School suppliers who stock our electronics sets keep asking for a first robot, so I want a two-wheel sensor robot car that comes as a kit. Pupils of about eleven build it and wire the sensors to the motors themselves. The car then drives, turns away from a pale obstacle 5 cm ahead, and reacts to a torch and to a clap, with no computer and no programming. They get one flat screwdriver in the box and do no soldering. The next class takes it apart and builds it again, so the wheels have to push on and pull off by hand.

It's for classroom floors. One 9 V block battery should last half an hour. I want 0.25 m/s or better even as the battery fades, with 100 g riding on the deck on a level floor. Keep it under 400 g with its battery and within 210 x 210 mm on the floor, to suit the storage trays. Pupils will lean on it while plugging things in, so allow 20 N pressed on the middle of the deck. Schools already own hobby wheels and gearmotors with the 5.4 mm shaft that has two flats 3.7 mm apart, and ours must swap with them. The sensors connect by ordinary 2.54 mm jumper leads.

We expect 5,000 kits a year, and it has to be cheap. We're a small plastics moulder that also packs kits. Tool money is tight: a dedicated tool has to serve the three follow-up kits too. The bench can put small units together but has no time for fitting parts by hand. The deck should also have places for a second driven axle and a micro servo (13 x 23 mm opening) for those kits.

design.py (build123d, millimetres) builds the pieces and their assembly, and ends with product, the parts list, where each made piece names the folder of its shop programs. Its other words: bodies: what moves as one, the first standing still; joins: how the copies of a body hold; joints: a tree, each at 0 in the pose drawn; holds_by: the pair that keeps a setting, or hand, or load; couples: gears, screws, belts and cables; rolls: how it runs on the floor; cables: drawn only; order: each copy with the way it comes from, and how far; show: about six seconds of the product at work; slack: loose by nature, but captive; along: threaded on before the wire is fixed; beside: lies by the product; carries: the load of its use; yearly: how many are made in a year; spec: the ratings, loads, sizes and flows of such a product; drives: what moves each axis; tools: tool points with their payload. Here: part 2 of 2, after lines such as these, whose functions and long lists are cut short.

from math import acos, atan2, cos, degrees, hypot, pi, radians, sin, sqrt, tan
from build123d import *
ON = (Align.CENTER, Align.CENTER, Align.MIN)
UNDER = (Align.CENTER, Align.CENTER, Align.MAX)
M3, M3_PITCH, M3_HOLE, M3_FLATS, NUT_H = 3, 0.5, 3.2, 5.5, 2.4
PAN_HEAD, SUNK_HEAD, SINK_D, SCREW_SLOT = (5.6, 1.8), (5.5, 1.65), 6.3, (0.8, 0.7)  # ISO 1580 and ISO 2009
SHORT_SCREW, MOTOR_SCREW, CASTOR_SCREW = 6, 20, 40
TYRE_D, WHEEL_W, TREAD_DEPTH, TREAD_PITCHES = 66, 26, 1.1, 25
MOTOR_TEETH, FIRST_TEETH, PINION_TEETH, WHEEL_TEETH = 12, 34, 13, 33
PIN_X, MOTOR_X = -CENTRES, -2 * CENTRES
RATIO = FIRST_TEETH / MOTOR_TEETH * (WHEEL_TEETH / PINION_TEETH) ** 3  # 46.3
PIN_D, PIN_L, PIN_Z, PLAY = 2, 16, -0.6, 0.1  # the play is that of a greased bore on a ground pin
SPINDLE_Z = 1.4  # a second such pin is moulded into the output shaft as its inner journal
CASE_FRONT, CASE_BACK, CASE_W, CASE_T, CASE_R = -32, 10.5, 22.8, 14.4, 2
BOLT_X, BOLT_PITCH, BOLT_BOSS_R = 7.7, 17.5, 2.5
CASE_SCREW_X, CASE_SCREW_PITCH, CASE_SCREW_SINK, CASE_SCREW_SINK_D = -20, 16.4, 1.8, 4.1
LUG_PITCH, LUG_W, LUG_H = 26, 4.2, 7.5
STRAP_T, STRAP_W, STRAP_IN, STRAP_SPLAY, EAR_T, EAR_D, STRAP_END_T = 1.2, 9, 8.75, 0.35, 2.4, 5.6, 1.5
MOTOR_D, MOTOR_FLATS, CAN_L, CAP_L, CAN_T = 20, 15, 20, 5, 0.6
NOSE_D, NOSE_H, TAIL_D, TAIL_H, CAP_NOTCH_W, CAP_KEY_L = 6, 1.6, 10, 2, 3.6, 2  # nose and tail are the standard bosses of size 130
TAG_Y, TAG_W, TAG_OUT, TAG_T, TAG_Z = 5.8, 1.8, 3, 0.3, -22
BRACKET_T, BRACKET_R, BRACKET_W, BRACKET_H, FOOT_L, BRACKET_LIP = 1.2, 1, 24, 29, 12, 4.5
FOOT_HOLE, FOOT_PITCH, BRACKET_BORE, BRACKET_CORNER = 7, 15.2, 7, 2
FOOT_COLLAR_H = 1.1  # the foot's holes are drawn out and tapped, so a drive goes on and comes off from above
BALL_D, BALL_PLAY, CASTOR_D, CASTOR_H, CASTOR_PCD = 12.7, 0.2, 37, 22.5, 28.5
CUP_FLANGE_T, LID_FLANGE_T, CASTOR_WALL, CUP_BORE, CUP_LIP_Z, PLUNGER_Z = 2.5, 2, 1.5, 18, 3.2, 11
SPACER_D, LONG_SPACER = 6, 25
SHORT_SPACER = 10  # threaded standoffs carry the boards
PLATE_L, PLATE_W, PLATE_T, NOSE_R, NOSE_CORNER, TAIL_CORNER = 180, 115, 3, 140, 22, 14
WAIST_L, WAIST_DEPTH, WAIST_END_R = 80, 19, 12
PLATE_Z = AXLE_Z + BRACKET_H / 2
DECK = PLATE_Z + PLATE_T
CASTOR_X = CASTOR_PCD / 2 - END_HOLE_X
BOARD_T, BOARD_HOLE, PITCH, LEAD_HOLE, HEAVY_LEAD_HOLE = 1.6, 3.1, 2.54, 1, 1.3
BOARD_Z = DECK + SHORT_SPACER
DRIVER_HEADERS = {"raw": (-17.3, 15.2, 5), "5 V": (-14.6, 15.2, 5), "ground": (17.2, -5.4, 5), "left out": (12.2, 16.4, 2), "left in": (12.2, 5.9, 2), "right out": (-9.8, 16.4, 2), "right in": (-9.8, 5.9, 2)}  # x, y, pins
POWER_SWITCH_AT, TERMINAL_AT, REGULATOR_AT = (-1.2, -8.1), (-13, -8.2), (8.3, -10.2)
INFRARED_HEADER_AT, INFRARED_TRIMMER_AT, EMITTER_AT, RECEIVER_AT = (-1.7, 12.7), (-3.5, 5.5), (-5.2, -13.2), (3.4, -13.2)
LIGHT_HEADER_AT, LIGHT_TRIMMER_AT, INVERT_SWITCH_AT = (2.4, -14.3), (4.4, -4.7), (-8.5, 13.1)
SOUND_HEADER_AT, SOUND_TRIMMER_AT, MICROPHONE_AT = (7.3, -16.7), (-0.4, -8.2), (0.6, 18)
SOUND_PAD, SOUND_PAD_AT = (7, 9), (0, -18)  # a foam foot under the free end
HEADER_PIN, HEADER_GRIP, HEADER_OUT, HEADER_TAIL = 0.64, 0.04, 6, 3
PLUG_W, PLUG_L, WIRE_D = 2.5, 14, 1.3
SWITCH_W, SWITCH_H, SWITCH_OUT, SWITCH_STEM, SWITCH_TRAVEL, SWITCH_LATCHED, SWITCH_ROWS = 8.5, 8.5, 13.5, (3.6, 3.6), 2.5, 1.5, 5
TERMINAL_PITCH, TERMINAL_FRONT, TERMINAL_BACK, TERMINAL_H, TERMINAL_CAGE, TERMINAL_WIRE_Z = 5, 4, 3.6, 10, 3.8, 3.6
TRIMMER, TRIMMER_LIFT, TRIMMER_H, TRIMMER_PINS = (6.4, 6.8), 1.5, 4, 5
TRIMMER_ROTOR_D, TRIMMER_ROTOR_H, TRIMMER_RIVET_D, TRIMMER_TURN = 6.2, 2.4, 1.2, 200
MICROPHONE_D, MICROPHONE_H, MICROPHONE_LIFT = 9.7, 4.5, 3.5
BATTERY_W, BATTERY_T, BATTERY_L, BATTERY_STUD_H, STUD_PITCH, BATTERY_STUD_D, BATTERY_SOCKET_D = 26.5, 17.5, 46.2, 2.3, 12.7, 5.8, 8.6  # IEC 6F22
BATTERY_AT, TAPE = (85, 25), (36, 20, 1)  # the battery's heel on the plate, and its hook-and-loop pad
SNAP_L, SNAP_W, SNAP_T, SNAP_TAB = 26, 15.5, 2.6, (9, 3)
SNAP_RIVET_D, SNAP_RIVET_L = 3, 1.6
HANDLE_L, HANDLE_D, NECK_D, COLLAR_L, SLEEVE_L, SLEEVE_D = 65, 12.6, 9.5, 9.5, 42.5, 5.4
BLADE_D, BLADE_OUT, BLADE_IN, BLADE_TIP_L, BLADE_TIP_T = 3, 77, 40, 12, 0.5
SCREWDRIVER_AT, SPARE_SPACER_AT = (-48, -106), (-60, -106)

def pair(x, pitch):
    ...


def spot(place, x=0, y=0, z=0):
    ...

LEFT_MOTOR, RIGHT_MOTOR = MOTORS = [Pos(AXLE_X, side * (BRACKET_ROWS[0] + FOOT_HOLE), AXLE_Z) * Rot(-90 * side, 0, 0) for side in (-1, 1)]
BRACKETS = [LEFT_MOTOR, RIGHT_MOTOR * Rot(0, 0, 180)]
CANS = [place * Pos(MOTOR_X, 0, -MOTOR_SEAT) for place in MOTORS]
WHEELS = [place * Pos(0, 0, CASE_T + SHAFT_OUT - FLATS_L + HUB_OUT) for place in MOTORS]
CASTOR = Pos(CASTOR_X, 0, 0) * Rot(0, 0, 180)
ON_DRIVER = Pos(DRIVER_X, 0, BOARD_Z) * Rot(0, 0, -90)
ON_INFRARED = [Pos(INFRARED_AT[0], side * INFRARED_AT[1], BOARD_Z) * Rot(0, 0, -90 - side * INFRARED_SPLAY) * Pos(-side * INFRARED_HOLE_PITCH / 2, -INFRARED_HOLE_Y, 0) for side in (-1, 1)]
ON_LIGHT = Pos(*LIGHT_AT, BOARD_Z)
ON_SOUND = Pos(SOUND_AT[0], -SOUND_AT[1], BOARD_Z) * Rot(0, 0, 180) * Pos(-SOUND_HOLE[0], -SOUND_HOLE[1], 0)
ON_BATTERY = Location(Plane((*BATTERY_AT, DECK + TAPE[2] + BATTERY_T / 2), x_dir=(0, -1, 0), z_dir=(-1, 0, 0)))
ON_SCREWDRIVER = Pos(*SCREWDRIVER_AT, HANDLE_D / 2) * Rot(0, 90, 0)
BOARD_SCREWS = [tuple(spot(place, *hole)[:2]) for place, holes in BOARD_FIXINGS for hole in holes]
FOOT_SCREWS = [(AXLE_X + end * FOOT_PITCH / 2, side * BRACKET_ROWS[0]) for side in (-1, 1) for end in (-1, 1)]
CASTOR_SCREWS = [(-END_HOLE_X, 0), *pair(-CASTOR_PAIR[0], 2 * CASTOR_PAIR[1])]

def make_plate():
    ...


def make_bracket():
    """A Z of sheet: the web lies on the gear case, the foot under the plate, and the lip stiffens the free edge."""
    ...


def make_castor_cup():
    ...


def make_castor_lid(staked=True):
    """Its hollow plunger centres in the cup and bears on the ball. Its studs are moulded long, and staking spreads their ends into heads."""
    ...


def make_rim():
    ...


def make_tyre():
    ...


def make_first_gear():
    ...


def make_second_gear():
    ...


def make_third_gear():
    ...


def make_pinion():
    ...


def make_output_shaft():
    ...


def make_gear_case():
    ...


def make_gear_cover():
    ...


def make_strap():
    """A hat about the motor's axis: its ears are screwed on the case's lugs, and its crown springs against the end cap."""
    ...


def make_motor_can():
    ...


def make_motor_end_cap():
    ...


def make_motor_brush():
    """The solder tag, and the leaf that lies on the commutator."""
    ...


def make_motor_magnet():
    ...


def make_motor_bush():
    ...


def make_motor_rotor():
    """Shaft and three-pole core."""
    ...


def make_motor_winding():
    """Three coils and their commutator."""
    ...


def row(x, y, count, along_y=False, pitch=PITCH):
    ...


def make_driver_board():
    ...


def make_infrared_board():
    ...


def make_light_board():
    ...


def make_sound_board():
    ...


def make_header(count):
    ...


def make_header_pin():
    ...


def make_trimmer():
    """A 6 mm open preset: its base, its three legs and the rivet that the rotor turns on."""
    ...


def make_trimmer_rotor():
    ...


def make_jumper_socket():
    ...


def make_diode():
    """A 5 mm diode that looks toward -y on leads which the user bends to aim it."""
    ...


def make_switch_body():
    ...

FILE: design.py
def make_switch_stem():
    with BuildPart() as stem:
        with Locations((0, 0, SWITCH_H - 1.75)):
            Box(SWITCH_STEM[0] + 1, SWITCH_STEM[1] + 1, 1, align=ON)
            Box(*SWITCH_STEM, SWITCH_OUT - SWITCH_H + 1.75, align=ON)
        chamfer(stem.faces().sort_by(Axis.Z)[-1].edges(), 0.3)
    return stem.part


def make_terminal_housing():
    """Wires enter from -y."""
    with BuildPart() as housing:
        with BuildSketch(Plane.YZ):
            Polygon((-TERMINAL_FRONT, 0), (TERMINAL_BACK, 0), (TERMINAL_BACK, 6.4), (TERMINAL_BACK - 0.4, TERMINAL_H), (1.4 - TERMINAL_FRONT, TERMINAL_H), (-TERMINAL_FRONT, 6.4), align=None)
        extrude(amount=TERMINAL_PITCH, both=True)
        with GridLocations(TERMINAL_PITCH, 1, 2, 1):
            with Locations((0, -TERMINAL_FRONT, 1.2)):
                Box(TERMINAL_CAGE, TERMINAL_FRONT + 2.4, 5.2, align=(Align.CENTER, Align.MIN, Align.MIN), mode=Mode.SUBTRACT)
            with Locations((0, 0, 6)):
                Cylinder(TERMINAL_CAGE / 2, TERMINAL_H, align=ON, mode=Mode.SUBTRACT)
            Cylinder(0.55, 4, mode=Mode.SUBTRACT)
    return housing.part


def make_terminal_clamp():
    with BuildPart() as clamp:
        with Locations((0, 0, 1.2)):
            Box(TERMINAL_CAGE, 4.8, 5.2, align=ON)
            Cylinder(0.5, 1.2 + HEADER_TAIL, align=UNDER)
        with Locations((0, -1, TERMINAL_WIRE_Z)):  # the wire's way in
            Box(TERMINAL_CAGE - 1.4, 5, 3.2, mode=Mode.SUBTRACT)
        with Locations((0, 0, 6.4)):  # head of the clamping screw
            Cylinder(1.8, 1.8, align=ON)
        with Locations((0, 0, 8.2)):
            Box(3, 0.6, 1.6, mode=Mode.SUBTRACT)
            Box(0.6, 3, 1.6, mode=Mode.SUBTRACT)
    return clamp.part


def make_microphone():
    with BuildPart() as capsule:
        with Locations((0, 0, MICROPHONE_LIFT)):
            Cylinder(MICROPHONE_D / 2, MICROPHONE_H, align=ON)
            fillet(capsule.edges().filter_by(GeomType.CIRCLE), 0.3)
            with Locations(*row(0, 0, 2)):
                Cylinder(0.3, MICROPHONE_LIFT + HEADER_TAIL, align=UNDER)
    return capsule.part


def make_microphone_cloth():
    with BuildPart() as cloth:
        with Locations((0, 0, MICROPHONE_LIFT + MICROPHONE_H)):
            Cylinder(MICROPHONE_D / 2 - 0.35, 0.3, align=ON)
    return cloth.part


def make_battery():
    with BuildPart() as battery:
        Box(BATTERY_W, BATTERY_T, BATTERY_L, align=ON)
        fillet(battery.edges().filter_by(Axis.Z), 2.2)
        ends = battery.faces().sort_by(Axis.Z)
        chamfer(ends[0].edges() + ends[-1].edges(), 0.5)
        with BuildSketch(Plane.XY.offset(BATTERY_L)):
            with Locations((STUD_PITCH / 2, 0)):
                Circle(BATTERY_STUD_D / 2)
            with Locations((-STUD_PITCH / 2, 0)):
                RegularPolygon(BATTERY_SOCKET_D / 2, 6)
                Circle(BATTERY_STUD_D / 2, mode=Mode.SUBTRACT)
        extrude(amount=BATTERY_STUD_H)
    return battery.part


def make_snap_studs():
    """The snap's socket and stud, which mate with those of a 6F22 battery."""
    top = BATTERY_L + BATTERY_STUD_H
    with BuildPart() as studs:
        with Locations((0, 0, top)):
            with GridLocations(STUD_PITCH, 1, 2, 1):
                Cylinder(BATTERY_SOCKET_D / 2, 0.4, align=ON)
                Cylinder(SNAP_RIVET_D / 2, 0.4 + SNAP_RIVET_L, align=ON)
            with Locations((-STUD_PITCH / 2, 0)):
                Cylinder(BATTERY_STUD_D / 2, BATTERY_STUD_H - 0.3, align=UNDER)
        with BuildSketch(Plane.XY.offset(top)):
            with Locations((STUD_PITCH / 2, 0)):
                RegularPolygon(BATTERY_SOCKET_D / 2 - 0.1, 6)
                Circle(BATTERY_STUD_D / 2, mode=Mode.SUBTRACT)
        extrude(amount=0.3 - BATTERY_STUD_H)
    return studs.part


def make_snap_hood():
    with BuildPart() as hood:
        with BuildSketch(Plane.XY.offset(BATTERY_L + BATTERY_STUD_H + 0.4)):
            SlotOverall(SNAP_L, SNAP_W)
            with Locations((0, SNAP_W / 2)):  # the leads leave by this tab
                Rectangle(SNAP_TAB[0], 2 * SNAP_TAB[1])
        extrude(amount=SNAP_T)
        fillet(hood.faces().sort_by(Axis.Z)[-1].edges(), 0.8)
        with Locations((0, 0, BATTERY_L + BATTERY_STUD_H + 0.4)), GridLocations(STUD_PITCH, 1, 2, 1):
            Cylinder(SNAP_RIVET_D / 2 - 0.02, SNAP_RIVET_L, align=ON, mode=Mode.SUBTRACT)
    return hood.part


def make_pad(length, width, thickness):
    with BuildPart() as pad:
        Box(length, width, thickness, align=ON)
    return pad.part


# ---- Screwdriver: z from the handle's heel to the tip

def make_screwdriver_handle():
    r, collar = HANDLE_D / 2, HANDLE_L - COLLAR_L
    with BuildPart() as handle:
        with BuildSketch(Plane.XZ):
            with BuildLine():
                RadiusArc((0, 0), (r, r), -r)
                Line((r, r), (r, 36))
                Spline((r, 36), (NECK_D / 2, collar - 1), tangents=((0, 1), (0, 1)))
                Polyline((NECK_D / 2, collar - 1), (r, collar + 1.5), (r, HANDLE_L - 2), (r - 2, HANDLE_L), (0, HANDLE_L), (0, 0))
            make_face()
        revolve(axis=Axis.Z)
        with PolarLocations(r + 1.2, 6, start_angle=30):  # flutes
            Cylinder(2, HANDLE_L, align=ON, mode=Mode.SUBTRACT)
        with Locations((0, 0, HANDLE_L)):
            Hole(BLADE_D / 2, BLADE_IN)
    return handle.part


def make_screwdriver_blade():
    tip = HANDLE_L + BLADE_OUT
    with BuildPart() as blade:
        with Locations((0, 0, tip)):
            Cylinder(BLADE_D / 2, BLADE_OUT + BLADE_IN, align=UNDER)
        with BuildSketch(Plane.XZ):
            for side in (-1, 1):
                Polygon((side * BLADE_TIP_T / 2, tip), (side * BLADE_D / 2, tip - BLADE_TIP_L), (side * BLADE_D / 2, tip), align=None)
        extrude(amount=BLADE_D, both=True, mode=Mode.SUBTRACT)
    return blade.part


def make_screwdriver_sleeve():
    with BuildPart() as sleeve:
        with BuildSketch(Plane.XY.offset(HANDLE_L)):
            Circle(SLEEVE_D / 2)
            Circle(BLADE_D / 2, mode=Mode.SUBTRACT)
        extrude(amount=SLEEVE_L)
    return sleeve.part


# ---- Standard parts

def make_tapping_screw(d, length, head_d, head_h, point):
    with BuildPart() as screw:
        with BuildSketch(Plane.XZ) as section:
            Polygon((0, -length), (0.2, -length), (d / 2, point - length), (d / 2, 0), (head_d / 2, 0), (head_d / 2, head_h), (0, head_h), align=None)
            fillet(section.vertices().sort_by_distance((head_d, head_h))[0], head_h * 0.55)
        revolve(axis=Axis.Z)
        with Locations((0, 0, head_h)):
            for turn in (0, 90):
                Box(head_d / 2, head_d / 8, head_h * 0.55, rotation=(0, 0, turn), align=UNDER, mode=Mode.SUBTRACT)
    return screw.part


def make_pan_screw(length):
    head_d, head_h = PAN_HEAD
    with BuildPart() as screw:
        with BuildSketch(Plane.XZ) as section:
            Polygon((0, -length), (M3 / 2 - 0.3, -length), (M3 / 2, 0.3 - length), (M3 / 2, 0), (head_d / 2, 0), (head_d / 2, head_h), (0, head_h), align=None)
            fillet(section.vertices().sort_by_distance((head_d, head_h))[0], head_h / 2)
        revolve(axis=Axis.Z)
        with Locations((0, 0, head_h)):
            Box(head_d + 1, *SCREW_SLOT, align=UNDER, mode=Mode.SUBTRACT)
    return screw.part


def make_countersunk_screw(length):
    head_d, head_h = SUNK_HEAD
    with BuildPart() as screw:
        with BuildSketch(Plane.XZ):
            Polygon((0, -length), (M3 / 2 - 0.3, -length), (M3 / 2, 0.3 - length), (M3 / 2, -head_h), (head_d / 2, (head_d - SINK_D) / 2), (head_d / 2, 0), (0, 0), align=None)
        revolve(axis=Axis.Z)
        Box(head_d + 1, *SCREW_SLOT, align=UNDER, mode=Mode.SUBTRACT)
    return screw.part


def make_nut():
    with BuildPart() as nut:
        with BuildSketch(Plane.XZ):
            Polygon((M3 / 2, 0), (M3_FLATS / 2, 0), (3.3, 0.32), (3.3, NUT_H - 0.32), (M3_FLATS / 2, NUT_H), (M3 / 2, NUT_H), align=None)
        revolve(axis=Axis.Z)
        with BuildSketch():
            RegularPolygon(M3_FLATS / 2, 6, major_radius=False)
        extrude(amount=NUT_H, mode=Mode.INTERSECT)
    return nut.part


def make_standoff():
    with BuildPart() as standoff:
        Cylinder(0.59 * M3_FLATS, SHORT_SPACER, align=ON)
        chamfer(standoff.edges().filter_by(GeomType.CIRCLE), 0.08 * M3_FLATS)  # turned ends, which cut the hexagon's corners
        with BuildSketch():
            RegularPolygon(M3_FLATS / 2, 6, major_radius=False, rotation=30)
        extrude(amount=SHORT_SPACER, mode=Mode.INTERSECT)
        Cylinder(M3 / 2, SHORT_SPACER, align=ON, mode=Mode.SUBTRACT)  # tapped right through
    return standoff.part


def make_spacer(length):
    with BuildPart() as spacer:
        Cylinder(SPACER_D / 2, length, align=ON)
        chamfer(spacer.edges().filter_by(GeomType.CIRCLE), 0.2)
        Hole(M3_HOLE / 2)
    return spacer.part


def make_gear_pin():
    with BuildPart() as pin:
        Cylinder(PIN_D / 2, PIN_L, align=ON)
        chamfer(pin.edges().filter_by(GeomType.CIRCLE), 0.2)
    return pin.part


def make_ball():
    with BuildPart() as ball:
        Sphere(BALL_D / 2)
    return ball.part


# ---- Wiring: each jumper is peeled off the ribbon and runs from socket to socket

UP, DOWN = [0, 0, 1], [0, 0, -1]
TOP = Pos(0, 0, BOARD_T)
DRIVER_STRIPS = {name: ON_DRIVER * TOP * Pos(x, y) * Rot(0, 0, -90) for name, (x, y, _) in DRIVER_HEADERS.items()}
SENSORS = [*ON_INFRARED, ON_LIGHT, ON_SOUND]
SENSOR_STRIPS = [place * TOP * Pos(*at) for place, at in zip(SENSORS, (INFRARED_HEADER_AT, INFRARED_HEADER_AT, LIGHT_HEADER_AT, SOUND_HEADER_AT))]
TRIMMERS = [place * TOP * Pos(*at) for place, at in zip(SENSORS, (INFRARED_TRIMMER_AT, INFRARED_TRIMMER_AT, LIGHT_TRIMMER_AT, SOUND_TRIMMER_AT))]
SWITCHES = [ON_DRIVER * TOP * Pos(*POWER_SWITCH_AT), ON_LIGHT * TOP * Pos(*INVERT_SWITCH_AT)]
TERMINAL = ON_DRIVER * TOP * Pos(*TERMINAL_AT) * Rot(0, 0, -90)
MICROPHONE = ON_SOUND * TOP * Pos(*MICROPHONE_AT)
STRIP_NAMES = {"raw": "Five-pin header-1", "5 V": "Five-pin header-2", "ground": "Five-pin header-3", "left out": "Two-pin header-1", "left in": "Two-pin header-2", "right out": "Two-pin header-3", "right in": "Two-pin header-4"}
STRIPS = {**{STRIP_NAMES[name]: (place, DRIVER_HEADERS[name][2]) for name, place in DRIVER_STRIPS.items()}, **{f"Three-pin header-{n}": (place, 3) for n, place in enumerate(SENSOR_STRIPS, 1)}}
PINS = {(header, pin): place * Pos(*at) for header, (place, count) in STRIPS.items() for pin, at in enumerate(row(0, 0, count))}


def header_pin(header, pin):
    """The pin's copy, and the seat of a socket on it."""
    return f"Header pin-{list(PINS).index((header, pin)) + 1}", PINS[header, pin] * Pos(0, 0, PITCH)


def driver_pin(name, pin):
    return header_pin(STRIP_NAMES[name], pin)


def sensor_pin(sensor, pin):
    return header_pin(f"Three-pin header-{sensor + 1}", pin)


# Sensor pins are output, ground, 5 V. The light and sound boards rest high on the forward inputs, so the car drives on. An infrared board that sees something
# raises the far wheel's reverse input: that wheel brakes and the car turns away, and with both it stops short. A torch stops the left wheel and a clap the right one
# for a second, or backs that wheel if something is ahead.
SENSOR_WIRES = [  # for each sensor: its input on the driver, its ground and 5 V pins, its colours, how high and how far aside its wires arch
    (("right in", 1), 4, 4, ("yellow", "brown", "orange"), 19, (-6, 0)),
    (("left in", 1), 3, 3, ("green", "blue", "purple"), 8, (12, 16)),
    (("left in", 0), 1, 1, ("grey", "black", "white"), 13, (10, -4)),
    (("right in", 0), 0, 0, ("yellow", "brown", "red"), 24, (16, 12)),
]
JUMPERS = [(sensor_pin(sensor, pin), end, colours[pin], rise + 3 * pin, aside)
           for sensor, (signal, ground, supply, colours, rise, aside) in enumerate(SENSOR_WIRES)
           for pin, end in enumerate((driver_pin(*signal), driver_pin("ground", ground), driver_pin("5 V", supply)))]
MOTOR_SOCKETS = [driver_pin(name, pin) for name in ("left out", "right out") for pin in (0, 1)]
SOCKETS = [end for jumper in JUMPERS for end in jumper[:2]] + MOTOR_SOCKETS


def wire(colour, *points):
    return {"d": WIRE_D, "finish": f"{colour} plastic", "through": [["frame", list(at), list(way)] for at, way in points]}


def jumper_wire(start, end, colour, rise, aside):
    a, b = (Vector(spot(seat, z=PLUG_L - 2)) for _, seat in (start, end))
    crown = (a + b) / 2 + Vector(*aside, rise + 2)
    mouth = Vector(0, 0, 3)
    return wire(colour, (a, UP), (a + mouth, UP), (crown, (b - a).normalized()), (b + mouth, DOWN), (b, DOWN))


def motor_lead(motor, pin, colour):
    """From the motor's tag, up through the plate's waist, to the driver."""
    side, seat = 2 * motor - 1, MOTOR_SOCKETS[2 * motor + pin][1]
    tag = spot(CANS[motor], -MOTOR_FLATS / 2 - TAG_OUT, TAG_Y * side * (1 - 2 * pin), TAG_Z)
    x, _, top = spot(seat, z=PLUG_L)
    waist = PLATE_W / 2 - WAIST_DEPTH + 7
    return wire(colour, (tag, (-1, 0, 0)), ((x + 2, side * (waist - 12), tag[2] + 1), (-0.2, side, 0.2)), ((x, side * waist, DECK), UP), ((x, side * (waist - 4), top - 2), (0, -0.3 * side, 1)),
                ((x, side * (waist - 20), top + 12), (0, -side, 0)), (spot(seat, z=PLUG_L + 1), DOWN), (spot(seat, z=PLUG_L - 2), DOWN))


def battery_lead(pole, colour):
    start = spot(ON_BATTERY, pole * WIRE_D * 0.6, SNAP_W / 2 + SNAP_TAB[1], BATTERY_L + BATTERY_STUD_H + 0.4 + SNAP_T / 2)
    x, y, z = spot(TERMINAL, pole * TERMINAL_PITCH / 2, 0, TERMINAL_WIRE_Z)
    return wire(colour, (start, UP), ((start[0] - 10, start[1] + 3, start[2] + 8), (-1, 0.3, 0)), ((x + 12, y + 20 + pole, z + 4), (-1, 0.1, -0.5)), ((x, y + 9, z), (0, -1, 0)), ((x, y, z), (0, -1, 0)))


if __name__ == "__main__":
    bracket, case, cover, strap, rim, tyre = make_bracket(), make_gear_case(), make_gear_cover(), make_strap(), make_rim(), make_tyre()
    pinion, first_gear, second_gear, third_gear, output_shaft, gear_pin = make_pinion(), make_first_gear(), make_second_gear(), make_third_gear(), make_output_shaft(), make_gear_pin()
    can, end_cap, brush, magnet, bush, rotor, winding = make_motor_can(), make_motor_end_cap(), make_motor_brush(), make_motor_magnet(), make_motor_bush(), make_motor_rotor(), make_motor_winding()
    tapping_screw, motor_screw, short_screw = make_tapping_screw(2, 8, 3.8, 1.66, 1.6), make_pan_screw(MOTOR_SCREW), make_pan_screw(SHORT_SCREW)
    castor_screw, nut, long_spacer, short_spacer = make_countersunk_screw(CASTOR_SCREW), make_nut(), make_spacer(LONG_SPACER), make_standoff()
    infrared_board, diode, socket, trimmer, trimmer_rotor = make_infrared_board(), make_diode(), make_jumper_socket(), make_trimmer(), make_trimmer_rotor()
    pin, bars = make_header_pin(), {count: make_header(count) for count in (2, 3, 5)}
    power_strips, motor_strips = ([place for name, place in DRIVER_STRIPS.items() if DRIVER_HEADERS[name][2] == count] for count in (5, 2))
    switch_body, switch_stem, terminal_clamp = make_switch_body(), make_switch_stem(), make_terminal_clamp()
    flip = Rot(180, 0, 0)
    assembly = Compound(children=[
        Pos(0, 0, PLATE_Z) * make_plate(),  # Plate-1
        *[place * bracket for place in BRACKETS],  # Bracket
        *[place * case for place in MOTORS],  # Gear case
        *[place * cover for place in MOTORS],  # Gear cover
        *[place * Pos(PIN_X, 0, PIN_Z) * gear_pin for place in MOTORS],  # Gear pin
        *[place * Pos(MOTOR_X, 0) * pinion for place in MOTORS],  # Pinion
        *[place * Pos(PIN_X, 0) * first_gear for place in MOTORS],  # First gear
        *[place * second_gear for place in MOTORS],  # Second gear
        *[place * Pos(PIN_X, 0) * third_gear for place in MOTORS],  # Third gear
        *[place * output_shaft for place in MOTORS],  # Output shaft
        *[place * Pos(0, 0, SPINDLE_Z) * gear_pin for place in MOTORS],  # Spindle
        *[place * Pos(*at, CASE_T - CASE_SCREW_SINK) * tapping_screw for place in MOTORS for at in pair(CASE_SCREW_X, CASE_SCREW_PITCH)],  # Case screw
        *[place * can for place in CANS],  # Motor can
        *[place * end_cap for place in CANS],  # Motor end cap
        *[place * Rot(0, 0, turn) * magnet for place in CANS for turn in (0, 180)],  # Motor magnet
        *[place * Pos(0, 0, z) * bush for place in CANS for z in (NOSE_H - 0.4, 1.2 - CAN_L - CAP_L)],  # Motor bush
        *[place * Pos(0, 0, TAG_Z) * Rot(turn, 0, 0) * brush for place in CANS for turn in (0, 180)],  # Motor brush
        *[place * rotor for place in CANS],  # Motor rotor
        *[place * winding for place in CANS],  # Motor winding
        *[place * Pos(MOTOR_X, 0) * strap for place in MOTORS],  # Strap
        *[place * Pos(MOTOR_X + end * LUG_PITCH / 2, 0, -LUG_H - EAR_T) * flip * tapping_screw for place in MOTORS for end in (-1, 1)],  # Strap screw
        *[place * Pos(*at, -BRACKET_T) * flip * motor_screw for place in MOTORS for at in pair(BOLT_X, BOLT_PITCH)],  # Motor screw
        *[place * Pos(*at, CASE_T) * nut for place in MOTORS for at in pair(BOLT_X, BOLT_PITCH)],  # Motor nut
        *[Pos(*at, DECK) * short_screw for at in FOOT_SCREWS],  # Bracket screw
        *[place * rim for place in WHEELS],  # Rim
        WHEELS[0] * tyre,  # Tyre-1
        WHEELS[1] * Pos(0, 0, WHEEL_W) * flip * tyre,  # Tyre-2
        CASTOR * make_castor_cup(),  # Castor cup-1
        CASTOR * make_castor_lid(),  # Castor lid-1
        Pos(CASTOR_X, 0, BALL_D / 2) * make_ball(),  # Castor ball-1
        *[Pos(*at, CASTOR_H) * long_spacer for at in CASTOR_SCREWS],  # Long spacer
        Pos(*SPARE_SPACER_AT) * long_spacer,  # Long spacer-4
        *[Pos(*at, CASTOR_H - LID_FLANGE_T - CUP_FLANGE_T) * flip * castor_screw for at in CASTOR_SCREWS],  # Castor screw
        *[Pos(*at, DECK) * nut for at in CASTOR_SCREWS],  # Castor nut
        ON_DRIVER * make_driver_board(),  # Driver board-1
        *[place * infrared_board for place in ON_INFRARED],  # Infrared board
        ON_LIGHT * make_light_board(),  # Light board-1
        ON_SOUND * make_sound_board(),  # Sound board-1
        *[Pos(*at, DECK) * short_spacer for at in BOARD_SCREWS],  # Short spacer
        *[Pos(*at, BOARD_Z + BOARD_T) * short_screw for at in BOARD_SCREWS],  # Board screw
        *[Pos(*at, PLATE_Z) * flip * short_screw for at in BOARD_SCREWS],  # Spacer screw
        ON_SOUND * Pos(*SOUND_PAD_AT, -SHORT_SPACER) * make_pad(*SOUND_PAD, SHORT_SPACER),  # Foam pad-1
        *[place * bars[5] for place in power_strips],  # Five-pin header
        *[place * bars[2] for place in motor_strips],  # Two-pin header
        *[place * bars[3] for place in SENSOR_STRIPS],  # Three-pin header
        *[place * pin for place in PINS.values()],  # Header pin
        *[place * trimmer for place in TRIMMERS],  # Trimmer
        *[place * trimmer_rotor for place in TRIMMERS],  # Trimmer rotor
        *[place * switch_body for place in SWITCHES],  # Push switch
        *[place * switch_stem for place in SWITCHES],  # Switch button
        TERMINAL * make_terminal_housing(),  # Terminal block-1
        *[TERMINAL * Pos(*at) * terminal_clamp for at in row(0, 0, 2, pitch=TERMINAL_PITCH)],  # Terminal clamp
        ON_INFRARED[0] * TOP * Pos(*EMITTER_AT) * diode,  # Clear emitter-1
        ON_INFRARED[1] * TOP * Pos(*EMITTER_AT) * diode,  # Blue emitter-1
        *[place * TOP * Pos(*RECEIVER_AT) * diode for place in ON_INFRARED],  # Phototransistor
        MICROPHONE * make_microphone(),  # Microphone-1
        MICROPHONE * make_microphone_cloth(),  # Microphone cloth-1
        *[seat * socket for _, seat in SOCKETS],  # Jumper socket
        Pos(BATTERY_AT[0] - BATTERY_L / 2, BATTERY_AT[1], DECK) * make_pad(*TAPE),  # Battery pad-1
        ON_BATTERY * make_battery(),  # Battery-1
        ON_BATTERY * make_snap_studs(),  # Snap studs-1
        ON_BATTERY * make_snap_hood(),  # Snap hood-1
        ON_SCREWDRIVER * make_screwdriver_handle(),  # Screwdriver handle-1
        ON_SCREWDRIVER * make_screwdriver_blade(),  # Screwdriver blade-1
        ON_SCREWDRIVER * make_screwdriver_sleeve(),  # Screwdriver sleeve-1
    ])


# ---- The product

SENSOR_NAMES = ("left infrared", "right infrared", "light", "sound")
SIDES = ((1, "left", -1), (2, "right", 1))
TRAIN = (("wheel", "Output shaft", 0), ("third gear", "Third gear", PIN_X), ("second gear", "Second gear", 0), ("first gear", "First gear", PIN_X), ("rotor", "Pinion", MOTOR_X))
MESHES = (WHEEL_TEETH / PINION_TEETH,) * 3 + (FIRST_TEETH / MOTOR_TEETH,)
MOTOR_VOLTS, MOTOR_RPM, MOTOR_OHMS, MOTOR_IDLE_A, EFFICIENCY = 6, 6200, 13, 0.03, 0.9 ** 4  # the fine winding of 3 to 12 V gearmotors
SENSE_VOLTS, SENSE_OHMS = (0.2, 0.24), 1.2  # the DRV8833 limits a motor's current at this voltage, nominal and highest, over its resistor
TORQUE_PER_A = (MOTOR_VOLTS - MOTOR_IDLE_A * MOTOR_OHMS) / (MOTOR_RPM * pi / 30)
RATED_A, PEAK_A = (volts / SENSE_OHMS for volts in SENSE_VOLTS)  # 0.17 and 0.2, all that a held motor takes

WHEEL_RATED, WHEEL_PEAK = (round((amps - MOTOR_IDLE_A) * TORQUE_PER_A * RATIO * EFFICIENCY, 3) for amps in (RATED_A, PEAK_A))  # 0.036 and 0.045 N m
MOTOR = "small brushed DC motor 130 with knurled shaft, 3 to 12 V, 13 ohm; at 6 V 6200 rpm, 3.7 mN m and 0.46 A at stall"
DOWEL_PIN = "hardened dowel pin 2 m6 x 16, steel, ISO 8734"
SWITCH, TERMINAL_BLOCK = "PCB latching push switch 8.5 x 8.5, self-locking, 30 V 1 A", "PCB screw terminal, 2 way, 5 mm pitch, 10 A"
PRESET, HEADER = "trimmer potentiometer RM-065, 10 k, 0.1 W", "male header strip, 2.54 mm pitch, 3 A, snapped to length"
CAPSULE, SNAP, SCREWDRIVER = "electret microphone, 9.7 mm, on long pins, -44 dB", "9 V battery snap, T type, with leads", "flat screwdriver 3 x 75, insulated"


def made(name, material, finish, **words):
    return {name: {"folder": name.lower().replace(" ", "_"), "material": material, "finish": finish, **words}}


def bought(name, what, material, finish, grams, **words):
    return {name: {"bought": what, "material": material, "finish": finish, "grams": grams, **words}}


def m3_thread(male, start, end):
    return [{"male": male, "d": M3, "pitch": M3_PITCH, "from": [0, 0, start], "to": [0, 0, end]}]


def slotted_screw(name, head, length, grams, start=0):
    """Steel with yellow zinc: "brass" gives only its colour."""
    return bought(name, f"slotted {head} screw M3 x {length}, steel 4.8, yellow zinc", "steel", "brass", grams, threads=m3_thread(True, start, -length))


def copies(name, *numbers):
    return [f"{name}-{n}" for n in numbers]


def both(name, n):
    """The two copies that belong to side n."""
    return copies(name, 2 * n - 1, 2 * n)


def put(names, way, travel=30):
    return {"put": [names] if isinstance(names, str) else names, "from": way, "travel": travel}


def gearmotor_steps(n, side, y):
    inside, outside = [0, -y, 0], [0, y, 0]
    motor = [f"Motor {part}-{n}" for part in ("can", "end cap", "rotor", "winding")] + [copy for part in ("magnet", "bush", "brush") for copy in both(f"Motor {part}", n)]
    return [
        {"group": f"{side} gearmotor", "steps": [
            {"put": [f"Gear cover-{n}"]},
            {"group": f"{side} shaft", "steps": [{"put": [f"Output shaft-{n}"]}, put(f"Spindle-{n}", inside)]},  # they leave the mould as one
            put(f"@{side} shaft", inside),
            *[put(f"{name}-{n}", inside) for name in ("Gear pin", "Third gear", "Second gear", "First gear")],
            {"group": f"{side} case and motor", "steps": [  # the pinion is wider than the pilot: it is pressed on last, with the shaft's tail on an anvil
                {"put": [f"Gear case-{n}"]}, put(motor, inside), put(f"Strap-{n}", inside), put(both("Strap screw", n), inside, 40), put(f"Pinion-{n}", outside)]},
            put(f"@{side} case and motor", inside), put(both("Case screw", n), outside),
            put(f"Bracket-{n}", [1, 0, 0]), put(both("Motor screw", n), inside, 45), put(both("Motor nut", n), outside)]},
        put(f"@{side} gearmotor", DOWN, 40), put(both("Bracket screw", n), UP),
    ]


def wheel_steps(n, side, y):
    return [{"group": f"{side} tyre and rim", "steps": [{"put": [f"Rim-{n}"]}, put(f"Tyre-{n}", [0, y, 0])]}, put(f"@{side} tyre and rim", [0, y, 0])]


def strip(header):
    """A header's pins, then its bar."""
    return [*[header_pin(header, pin)[0] for pin in range(STRIPS[header][1])], header]


def sensor_parts(n):
    return [strip(f"Three-pin header-{n}"), [f"Trimmer-{n}", f"Trimmer rotor-{n}"]]


BOARD_PARTS = {  # the units on each board; of each, all copies but the last, or the only one, are soldered
    "Driver board-1": [*map(strip, STRIP_NAMES.values()), ["Push switch-1", "Switch button-1"], ["Terminal clamp-1", "Terminal clamp-2", "Terminal block-1"]],
    "Infrared board-1": [*sensor_parts(1), ["Clear emitter-1"], ["Phototransistor-1"]],
    "Infrared board-2": [*sensor_parts(2), ["Blue emitter-1"], ["Phototransistor-2"]],
    "Light board-1": [*sensor_parts(3), ["Push switch-2", "Switch button-2"]],
    "Sound board-1": [*sensor_parts(4), ["Microphone-1", "Microphone cloth-1"]],
}


def board_steps(board, *screws, under=()):
    return [{"group": f"{board} with its parts", "steps": [{"put": [board]}, *[put(unit, UP) for unit in BOARD_PARTS[board]], *[put(copy, DOWN) for copy in under]]},
            put(f"@{board} with its parts", UP), put(copies("Board screw", *screws), UP)]


product = {
    "name": "Two-wheel sensor robot car kit",
    "yearly": 5000,  # an estimate; the same gearmotors, wheels, brackets and castor go into three more kits of the series, which share their tools
    "pieces": {
        **made("Plate", "PETG", "#c8080c plastic"),
        **made("Bracket", "steel DC01", "zinc steel", threads=[
            {"male": False, "d": M3, "pitch": M3_PITCH, "from": [x, BRACKET_H / 2, -FOOT_HOLE], "to": [x, BRACKET_H / 2 - BRACKET_T - FOOT_COLLAR_H, -FOOT_HOLE]} for x in (-FOOT_PITCH / 2, FOOT_PITCH / 2)]),
        **made("Gear case", "ABS", "#ffcc00 plastic"),
        **made("Gear cover", "ABS", "#ffcc00 plastic"),
        **made("Pinion", "acetal (POM)", "white plastic"),
        **made("First gear", "PA6", "#efe9d8 plastic"),
        **made("Second gear", "acetal (POM)", "white plastic"),
        **made("Third gear", "PA6", "#efe9d8 plastic"),
        **made("Output shaft", "acetal (POM)", "#f9a08a plastic"),
        **made("Strap", "PP", "#eedccb plastic", flexible=True),
        **made("Rim", "ABS", "#ff6a00 plastic"),
        **made("Tyre", "rubber NR", "black rubber"),
        **made("Castor cup", "PP", "#e2dcd4 plastic"),
        **made("Castor lid", "PP", "#e2dcd4 plastic", set=True),
        **made("Driver board", "FR4", "#9a1a10 plastic"),
        **made("Infrared board", "FR4", "black plastic"),
        **made("Light board", "FR4", "#0a6cab plastic"),
        **made("Sound board", "FR4", "black plastic"),
        **bought("Gear pin", DOWEL_PIN, "hardened steel, 60 HRC", "ground steel", 0.39),
        **bought("Spindle", DOWEL_PIN, "hardened steel, 60 HRC", "ground steel", 0.39),
        "Castor ball": {"bought": "BALL 12.7"},
        "Case screw": {"bought": "TAPPING 2x8"},
        "Strap screw": {"bought": "TAPPING 2x8"},
        **slotted_screw("Motor screw", "pan head ISO 1580", MOTOR_SCREW, 1.15),
        **slotted_screw("Bracket screw", "pan head ISO 1580", SHORT_SCREW, 0.55),
        **slotted_screw("Board screw", "pan head ISO 1580", SHORT_SCREW, 0.55),
        **slotted_screw("Spacer screw", "pan head ISO 1580", SHORT_SCREW, 0.55),
        **slotted_screw("Castor screw", "countersunk ISO 2009", CASTOR_SCREW, 1.85, start=-SUNK_HEAD[1]),
        "Motor nut": {"bought": "ISO4032 M3"},
        "Castor nut": {"bought": "ISO4032 M3"},
        **bought("Long spacer", "round spacer M3 x 25, bore 3.2, outside 6, nylon", "pa6", "white plastic", 0.58),
        **bought("Short spacer", "hexagon standoff M3 x 10, female-female, 5.5 across flats, brass", "brass", "brass", 1.76, threads=m3_thread(False, 0, SHORT_SPACER / 2) + m3_thread(False, SHORT_SPACER, SHORT_SPACER / 2)),
        **bought("Motor can", MOTOR, "steel", "zinc steel", 5.5),
        **bought("Motor end cap", MOTOR, "pa66", "#e8d5ae plastic", 1),
        **bought("Motor magnet", MOTOR, "ferrite", "dark grey plastic", 2.2),
        **bought("Motor bush", MOTOR, "sintered bronze", "bronze", 0.15),
        **bought("Motor brush", MOTOR, "phosphor bronze", "copper", 0.03),
        **bought("Motor rotor", MOTOR, "steel", "steel", 4.2),
        **bought("Motor winding", MOTOR, "copper", "copper", 1.8),
        **bought("Five-pin header", HEADER, "pbt", "black plastic", 0.1),
        **bought("Three-pin header", HEADER, "pbt", "black plastic", 0.06),
        **bought("Two-pin header", HEADER, "pbt", "black plastic", 0.04),
        **bought("Header pin", HEADER, "brass", "tin", 0.04),
        **bought("Trimmer", PRESET, "pbt", "#14569c plastic", 0.25),
        **bought("Trimmer rotor", PRESET, "pom", "white plastic", 0.08),
        **bought("Push switch", SWITCH, "pa66", "#b4b0a8 plastic", 0.9),
        **bought("Switch button", SWITCH, "pom", "white plastic", 0.13),
        **bought("Terminal block", TERMINAL_BLOCK, "pa66", "#4c9a48 plastic", 0.52),
        **bought("Terminal clamp", TERMINAL_BLOCK, "brass, tinned", "tin", 0.6),
        **bought("Clear emitter", "infrared emitting diode 5 mm, 940 nm, 50 mA, clear", "epoxy", "clear", 0.3),
        **bought("Blue emitter", "infrared emitting diode 5 mm, 940 nm, 50 mA, tinted", "epoxy", "#1c2440 plastic", 0.3),
        **bought("Phototransistor", "infrared phototransistor 5 mm, 940 nm, daylight filter", "epoxy", "black plastic", 0.3),
        **bought("Microphone", CAPSULE, "aluminium", "aluminium", 0.7),
        **bought("Microphone cloth", CAPSULE, "felt", "black felt", 0.01),
        **bought("Jumper socket", "crimped jumper socket, 1 way, 2.54 mm, 3 A", "pa66", "black plastic", 0.15),
        **bought("Battery", "9 V battery 6LR61 alkaline, 0.55 Ah", "steel case with cells", "#2b4f9e paint", 45),
        **bought("Snap studs", SNAP, "nickel steel", "nickel", 0.9),
        **bought("Snap hood", SNAP, "pvc", "#0a80b4 plastic", 1.3),
        **bought("Battery pad", "self-adhesive hook-and-loop pad 36 x 20", "fabric", "black fabric", 0.5),
        **bought("Foam pad", "self-adhesive foam strip, 10 thick", "foam", "white foam", 0.1),
        **bought("Screwdriver handle", SCREWDRIVER, "acetate", "#3b1a66 plastic", 8.3),
        **bought("Screwdriver blade", SCREWDRIVER, "steel", "steel", 6.3),
        **bought("Screwdriver sleeve", SCREWDRIVER, "pvc", "#f8ac08 plastic", 0.9),
    },
    "bodies": {
        "frame": ["Plate-1"],
        **{f"{side} wheel": [f"Output shaft-{n}", f"Spindle-{n}", f"Rim-{n}", f"Tyre-{n}"] for n, side, _ in SIDES},
        **{f"{side} {body}": [f"{piece}-{n}"] for n, side, _ in SIDES for body, piece, _ in TRAIN[1:4]},
        **{f"{side} rotor": [f"Motor rotor-{n}", f"Motor winding-{n}", f"Pinion-{n}"] for n, side, _ in SIDES},
        "castor ball": ["Castor ball-1"],
        "power button": ["Switch button-1"],
        "invert button": ["Switch button-2"],
        **{f"{sensor} threshold": [f"Trimmer rotor-{n}"] for n, sensor in enumerate(SENSOR_NAMES, 1)},
    },
    "joins": [
        *[[f"{a}-{n}", f"{b}-{n}", how] for n in (1, 2) for a, b, how in (("Output shaft", "Spindle", "overmould"), ("Rim", "Output shaft", "press"), ("Tyre", "Rim", "snap"), ("Pinion", "Motor rotor", "press"))],
        *[[copy, board, "solder"] for board, units in BOARD_PARTS.items() for unit in units for copy in unit[:-1] or unit],
        *[[copy, header, "press"] for header in STRIPS for copy in strip(header)[:-1]],
        *[[f"Jumper socket-{k + 1}", copy, "press"] for k, (copy, _) in enumerate(SOCKETS)],
        ["Castor lid-1", "Castor cup-1", "stake"],
        ["Microphone cloth-1", "Microphone-1", "glue"], ["Foam pad-1", "Sound board-1", "glue"], ["Battery pad-1", "Plate-1", "glue"],
        ["Battery-1", "Battery pad-1", "glue"],  # hooks and loops hold it, and it peels off by hand to be changed
        ["Snap studs-1", "Battery-1", "press"],  # the studs spring into each other and pull off by hand
        ["Snap studs-1", "Snap hood-1", "press"],  # the snap is sold with its studs riveted in
    ],
    "joints": [
        *[{"name": f"{side} {body}", "type": "hinge", "on": "frame", "moves": f"{side} {body}", "at": spot(MOTORS[n - 1], x, 0, CASE_T / 2), "axis": [0, -1, 0]} for n, side, _ in SIDES for body, _, x in TRAIN],
        {"name": "castor ball", "type": "ball", "on": "frame", "moves": "castor ball", "at": [CASTOR_X, 0, BALL_D / 2], "axis": UP, "slack": True},
        *[{"name": name, "type": "slide", "on": "frame", "moves": name, "at": spot(place, z=SWITCH_OUT), "axis": DOWN, "range": [0, SWITCH_TRAVEL], "holds_by": [f"Switch button-{n}", f"Push switch-{n}"]}
          for n, name, place in zip((1, 2), ("power button", "invert button"), SWITCHES)],
        *[{"name": f"{sensor} threshold", "type": "hinge", "on": "frame", "moves": f"{sensor} threshold", "at": spot(place, z=TRIMMER_H), "axis": UP, "range": [-TRIMMER_TURN / 2, TRIMMER_TURN / 2],
           "holds_by": [f"Trimmer rotor-{n}", f"Trimmer-{n}"]} for n, (sensor, place) in enumerate(zip(SENSOR_NAMES, TRIMMERS), 1)],
    ],
    "couples": [{"follows": f"{side} {fast[0]}", "drive": f"{side} {slow[0]}", "ratio": -ratio, "between": [f"{fast[1]}-{n}", f"{slow[1]}-{n}"]} for n, side, _ in SIDES for slow, fast, ratio in zip(TRAIN, TRAIN[1:], MESHES)],
    "drives": [{"joint": f"{side} wheel", "by": [f"Motor can-{n}", f"Motor rotor-{n}"], "rated": WHEEL_RATED, "peak": WHEEL_PEAK, "speed": round(6 * MOTOR_RPM / RATIO), "brake": False} for n, side, _ in SIDES],
    "rolls": {"along": [-1, 0, 0], "wheels": [[f"{side} wheel", f"Tyre-{n}"] for n, side, _ in SIDES]},
    "tools": [{"on": "Plate-1", "at": [-45, 0, DECK], "payload_kg": 0.1}],
    "carries": [{"on": ["Plate-1"], "newtons": 1}],
    "beside": ["Screwdriver handle-1", "Screwdriver blade-1", "Screwdriver sleeve-1", "Long spacer-4"],
    # Rails: 9 V from the battery by the snap's leads and the terminal block, through a 0.75 A resettable fuse and the power switch (the only stop: it cuts both drives),
    #        0.35 A running (8.2 V) and at most 0.57 A as both motors start (7.7 V); there is no jack for an adapter, as the bridge stands only 10.8 V;
    #        5 V from the driver's LM2940CT-5.0, a low-dropout type with 22 uF at its output, at most 0.17 A, for the four sensors.
    # Left and right motor: one bridge each of a DRV8833, which limits the current to 0.17 A (0.2 A at most) by a 1.2 ohm resistor, by two 26 AWG leads to the "out" headers.
    #        A motor takes 0.09 A running and, when held, no more than the limit. No brakes or encoders.
    # Infrared, light and sound boards: 5 V, ground and output by three jumpers each, to the "5 V", "ground" and "in" headers.
    "cables": [
        battery_lead(1, "red"), battery_lead(-1, "black"),
        motor_lead(0, 0, "black"), motor_lead(0, 1, "white"), motor_lead(1, 0, "red"), motor_lead(1, 1, "brown"),
        *[jumper_wire(*jumper) for jumper in JUMPERS],
    ],
    "order": [
        {"put": ["Plate-1"]},
        *[step for n in range(1, len(BOARD_SCREWS) + 1) for step in (put(f"Spacer screw-{n}", DOWN), put(f"Short spacer-{n}", UP))],
        {"group": "castor", "steps": [{"put": ["Castor cup-1"]}, put("Castor ball-1", UP), put("Castor lid-1", UP), put(copies("Castor screw", 1, 2, 3), DOWN, 55), put(copies("Long spacer", 1, 2, 3), UP, 35)]},
        put("@castor", DOWN), put(copies("Castor nut", 1, 2, 3), UP),
        *[step for side in SIDES for step in gearmotor_steps(*side)],
        *board_steps("Driver board-1", 1, 2, 3, 4), *board_steps("Infrared board-1", 5, 6), *board_steps("Infrared board-2", 7, 8),
        *board_steps("Light board-1", 9, 10), *board_steps("Sound board-1", 11, under=["Foam pad-1"]),
        *[step for side in SIDES for step in wheel_steps(*side)],
        *[put(f"Jumper socket-{k + 1}", UP) for k in range(len(SOCKETS))],
        put("Battery pad-1", UP),
        {"group": "battery", "steps": [{"put": ["Battery-1"]}, put(["Snap studs-1", "Snap hood-1"], [-1, 0, 0])]}, put("@battery", UP),
        put(["Screwdriver handle-1", "Screwdriver blade-1", "Screwdriver sleeve-1"], UP), put("Long spacer-4", UP),
    ],
    "show": [
        {"move": {f"{sensor} threshold": TRIMMER_TURN / 4 for sensor in SENSOR_NAMES}, "seconds": 0.5},
        {"move": {"power button": SWITCH_TRAVEL}, "seconds": 0.3},
        {"move": {"power button": SWITCH_LATCHED}, "seconds": 0.2},
        {"light": True, "seconds": 0.3},
        {"move": {"roll": 240}, "seconds": 2.2},
        {"move": {"roll": 120}, "seconds": 1.2},
        {"move": {"roll": 300}, "seconds": 1.5},
    ],
    "spec": {"grams": 355, "volts": 9, "run_hours": 0.5},
}
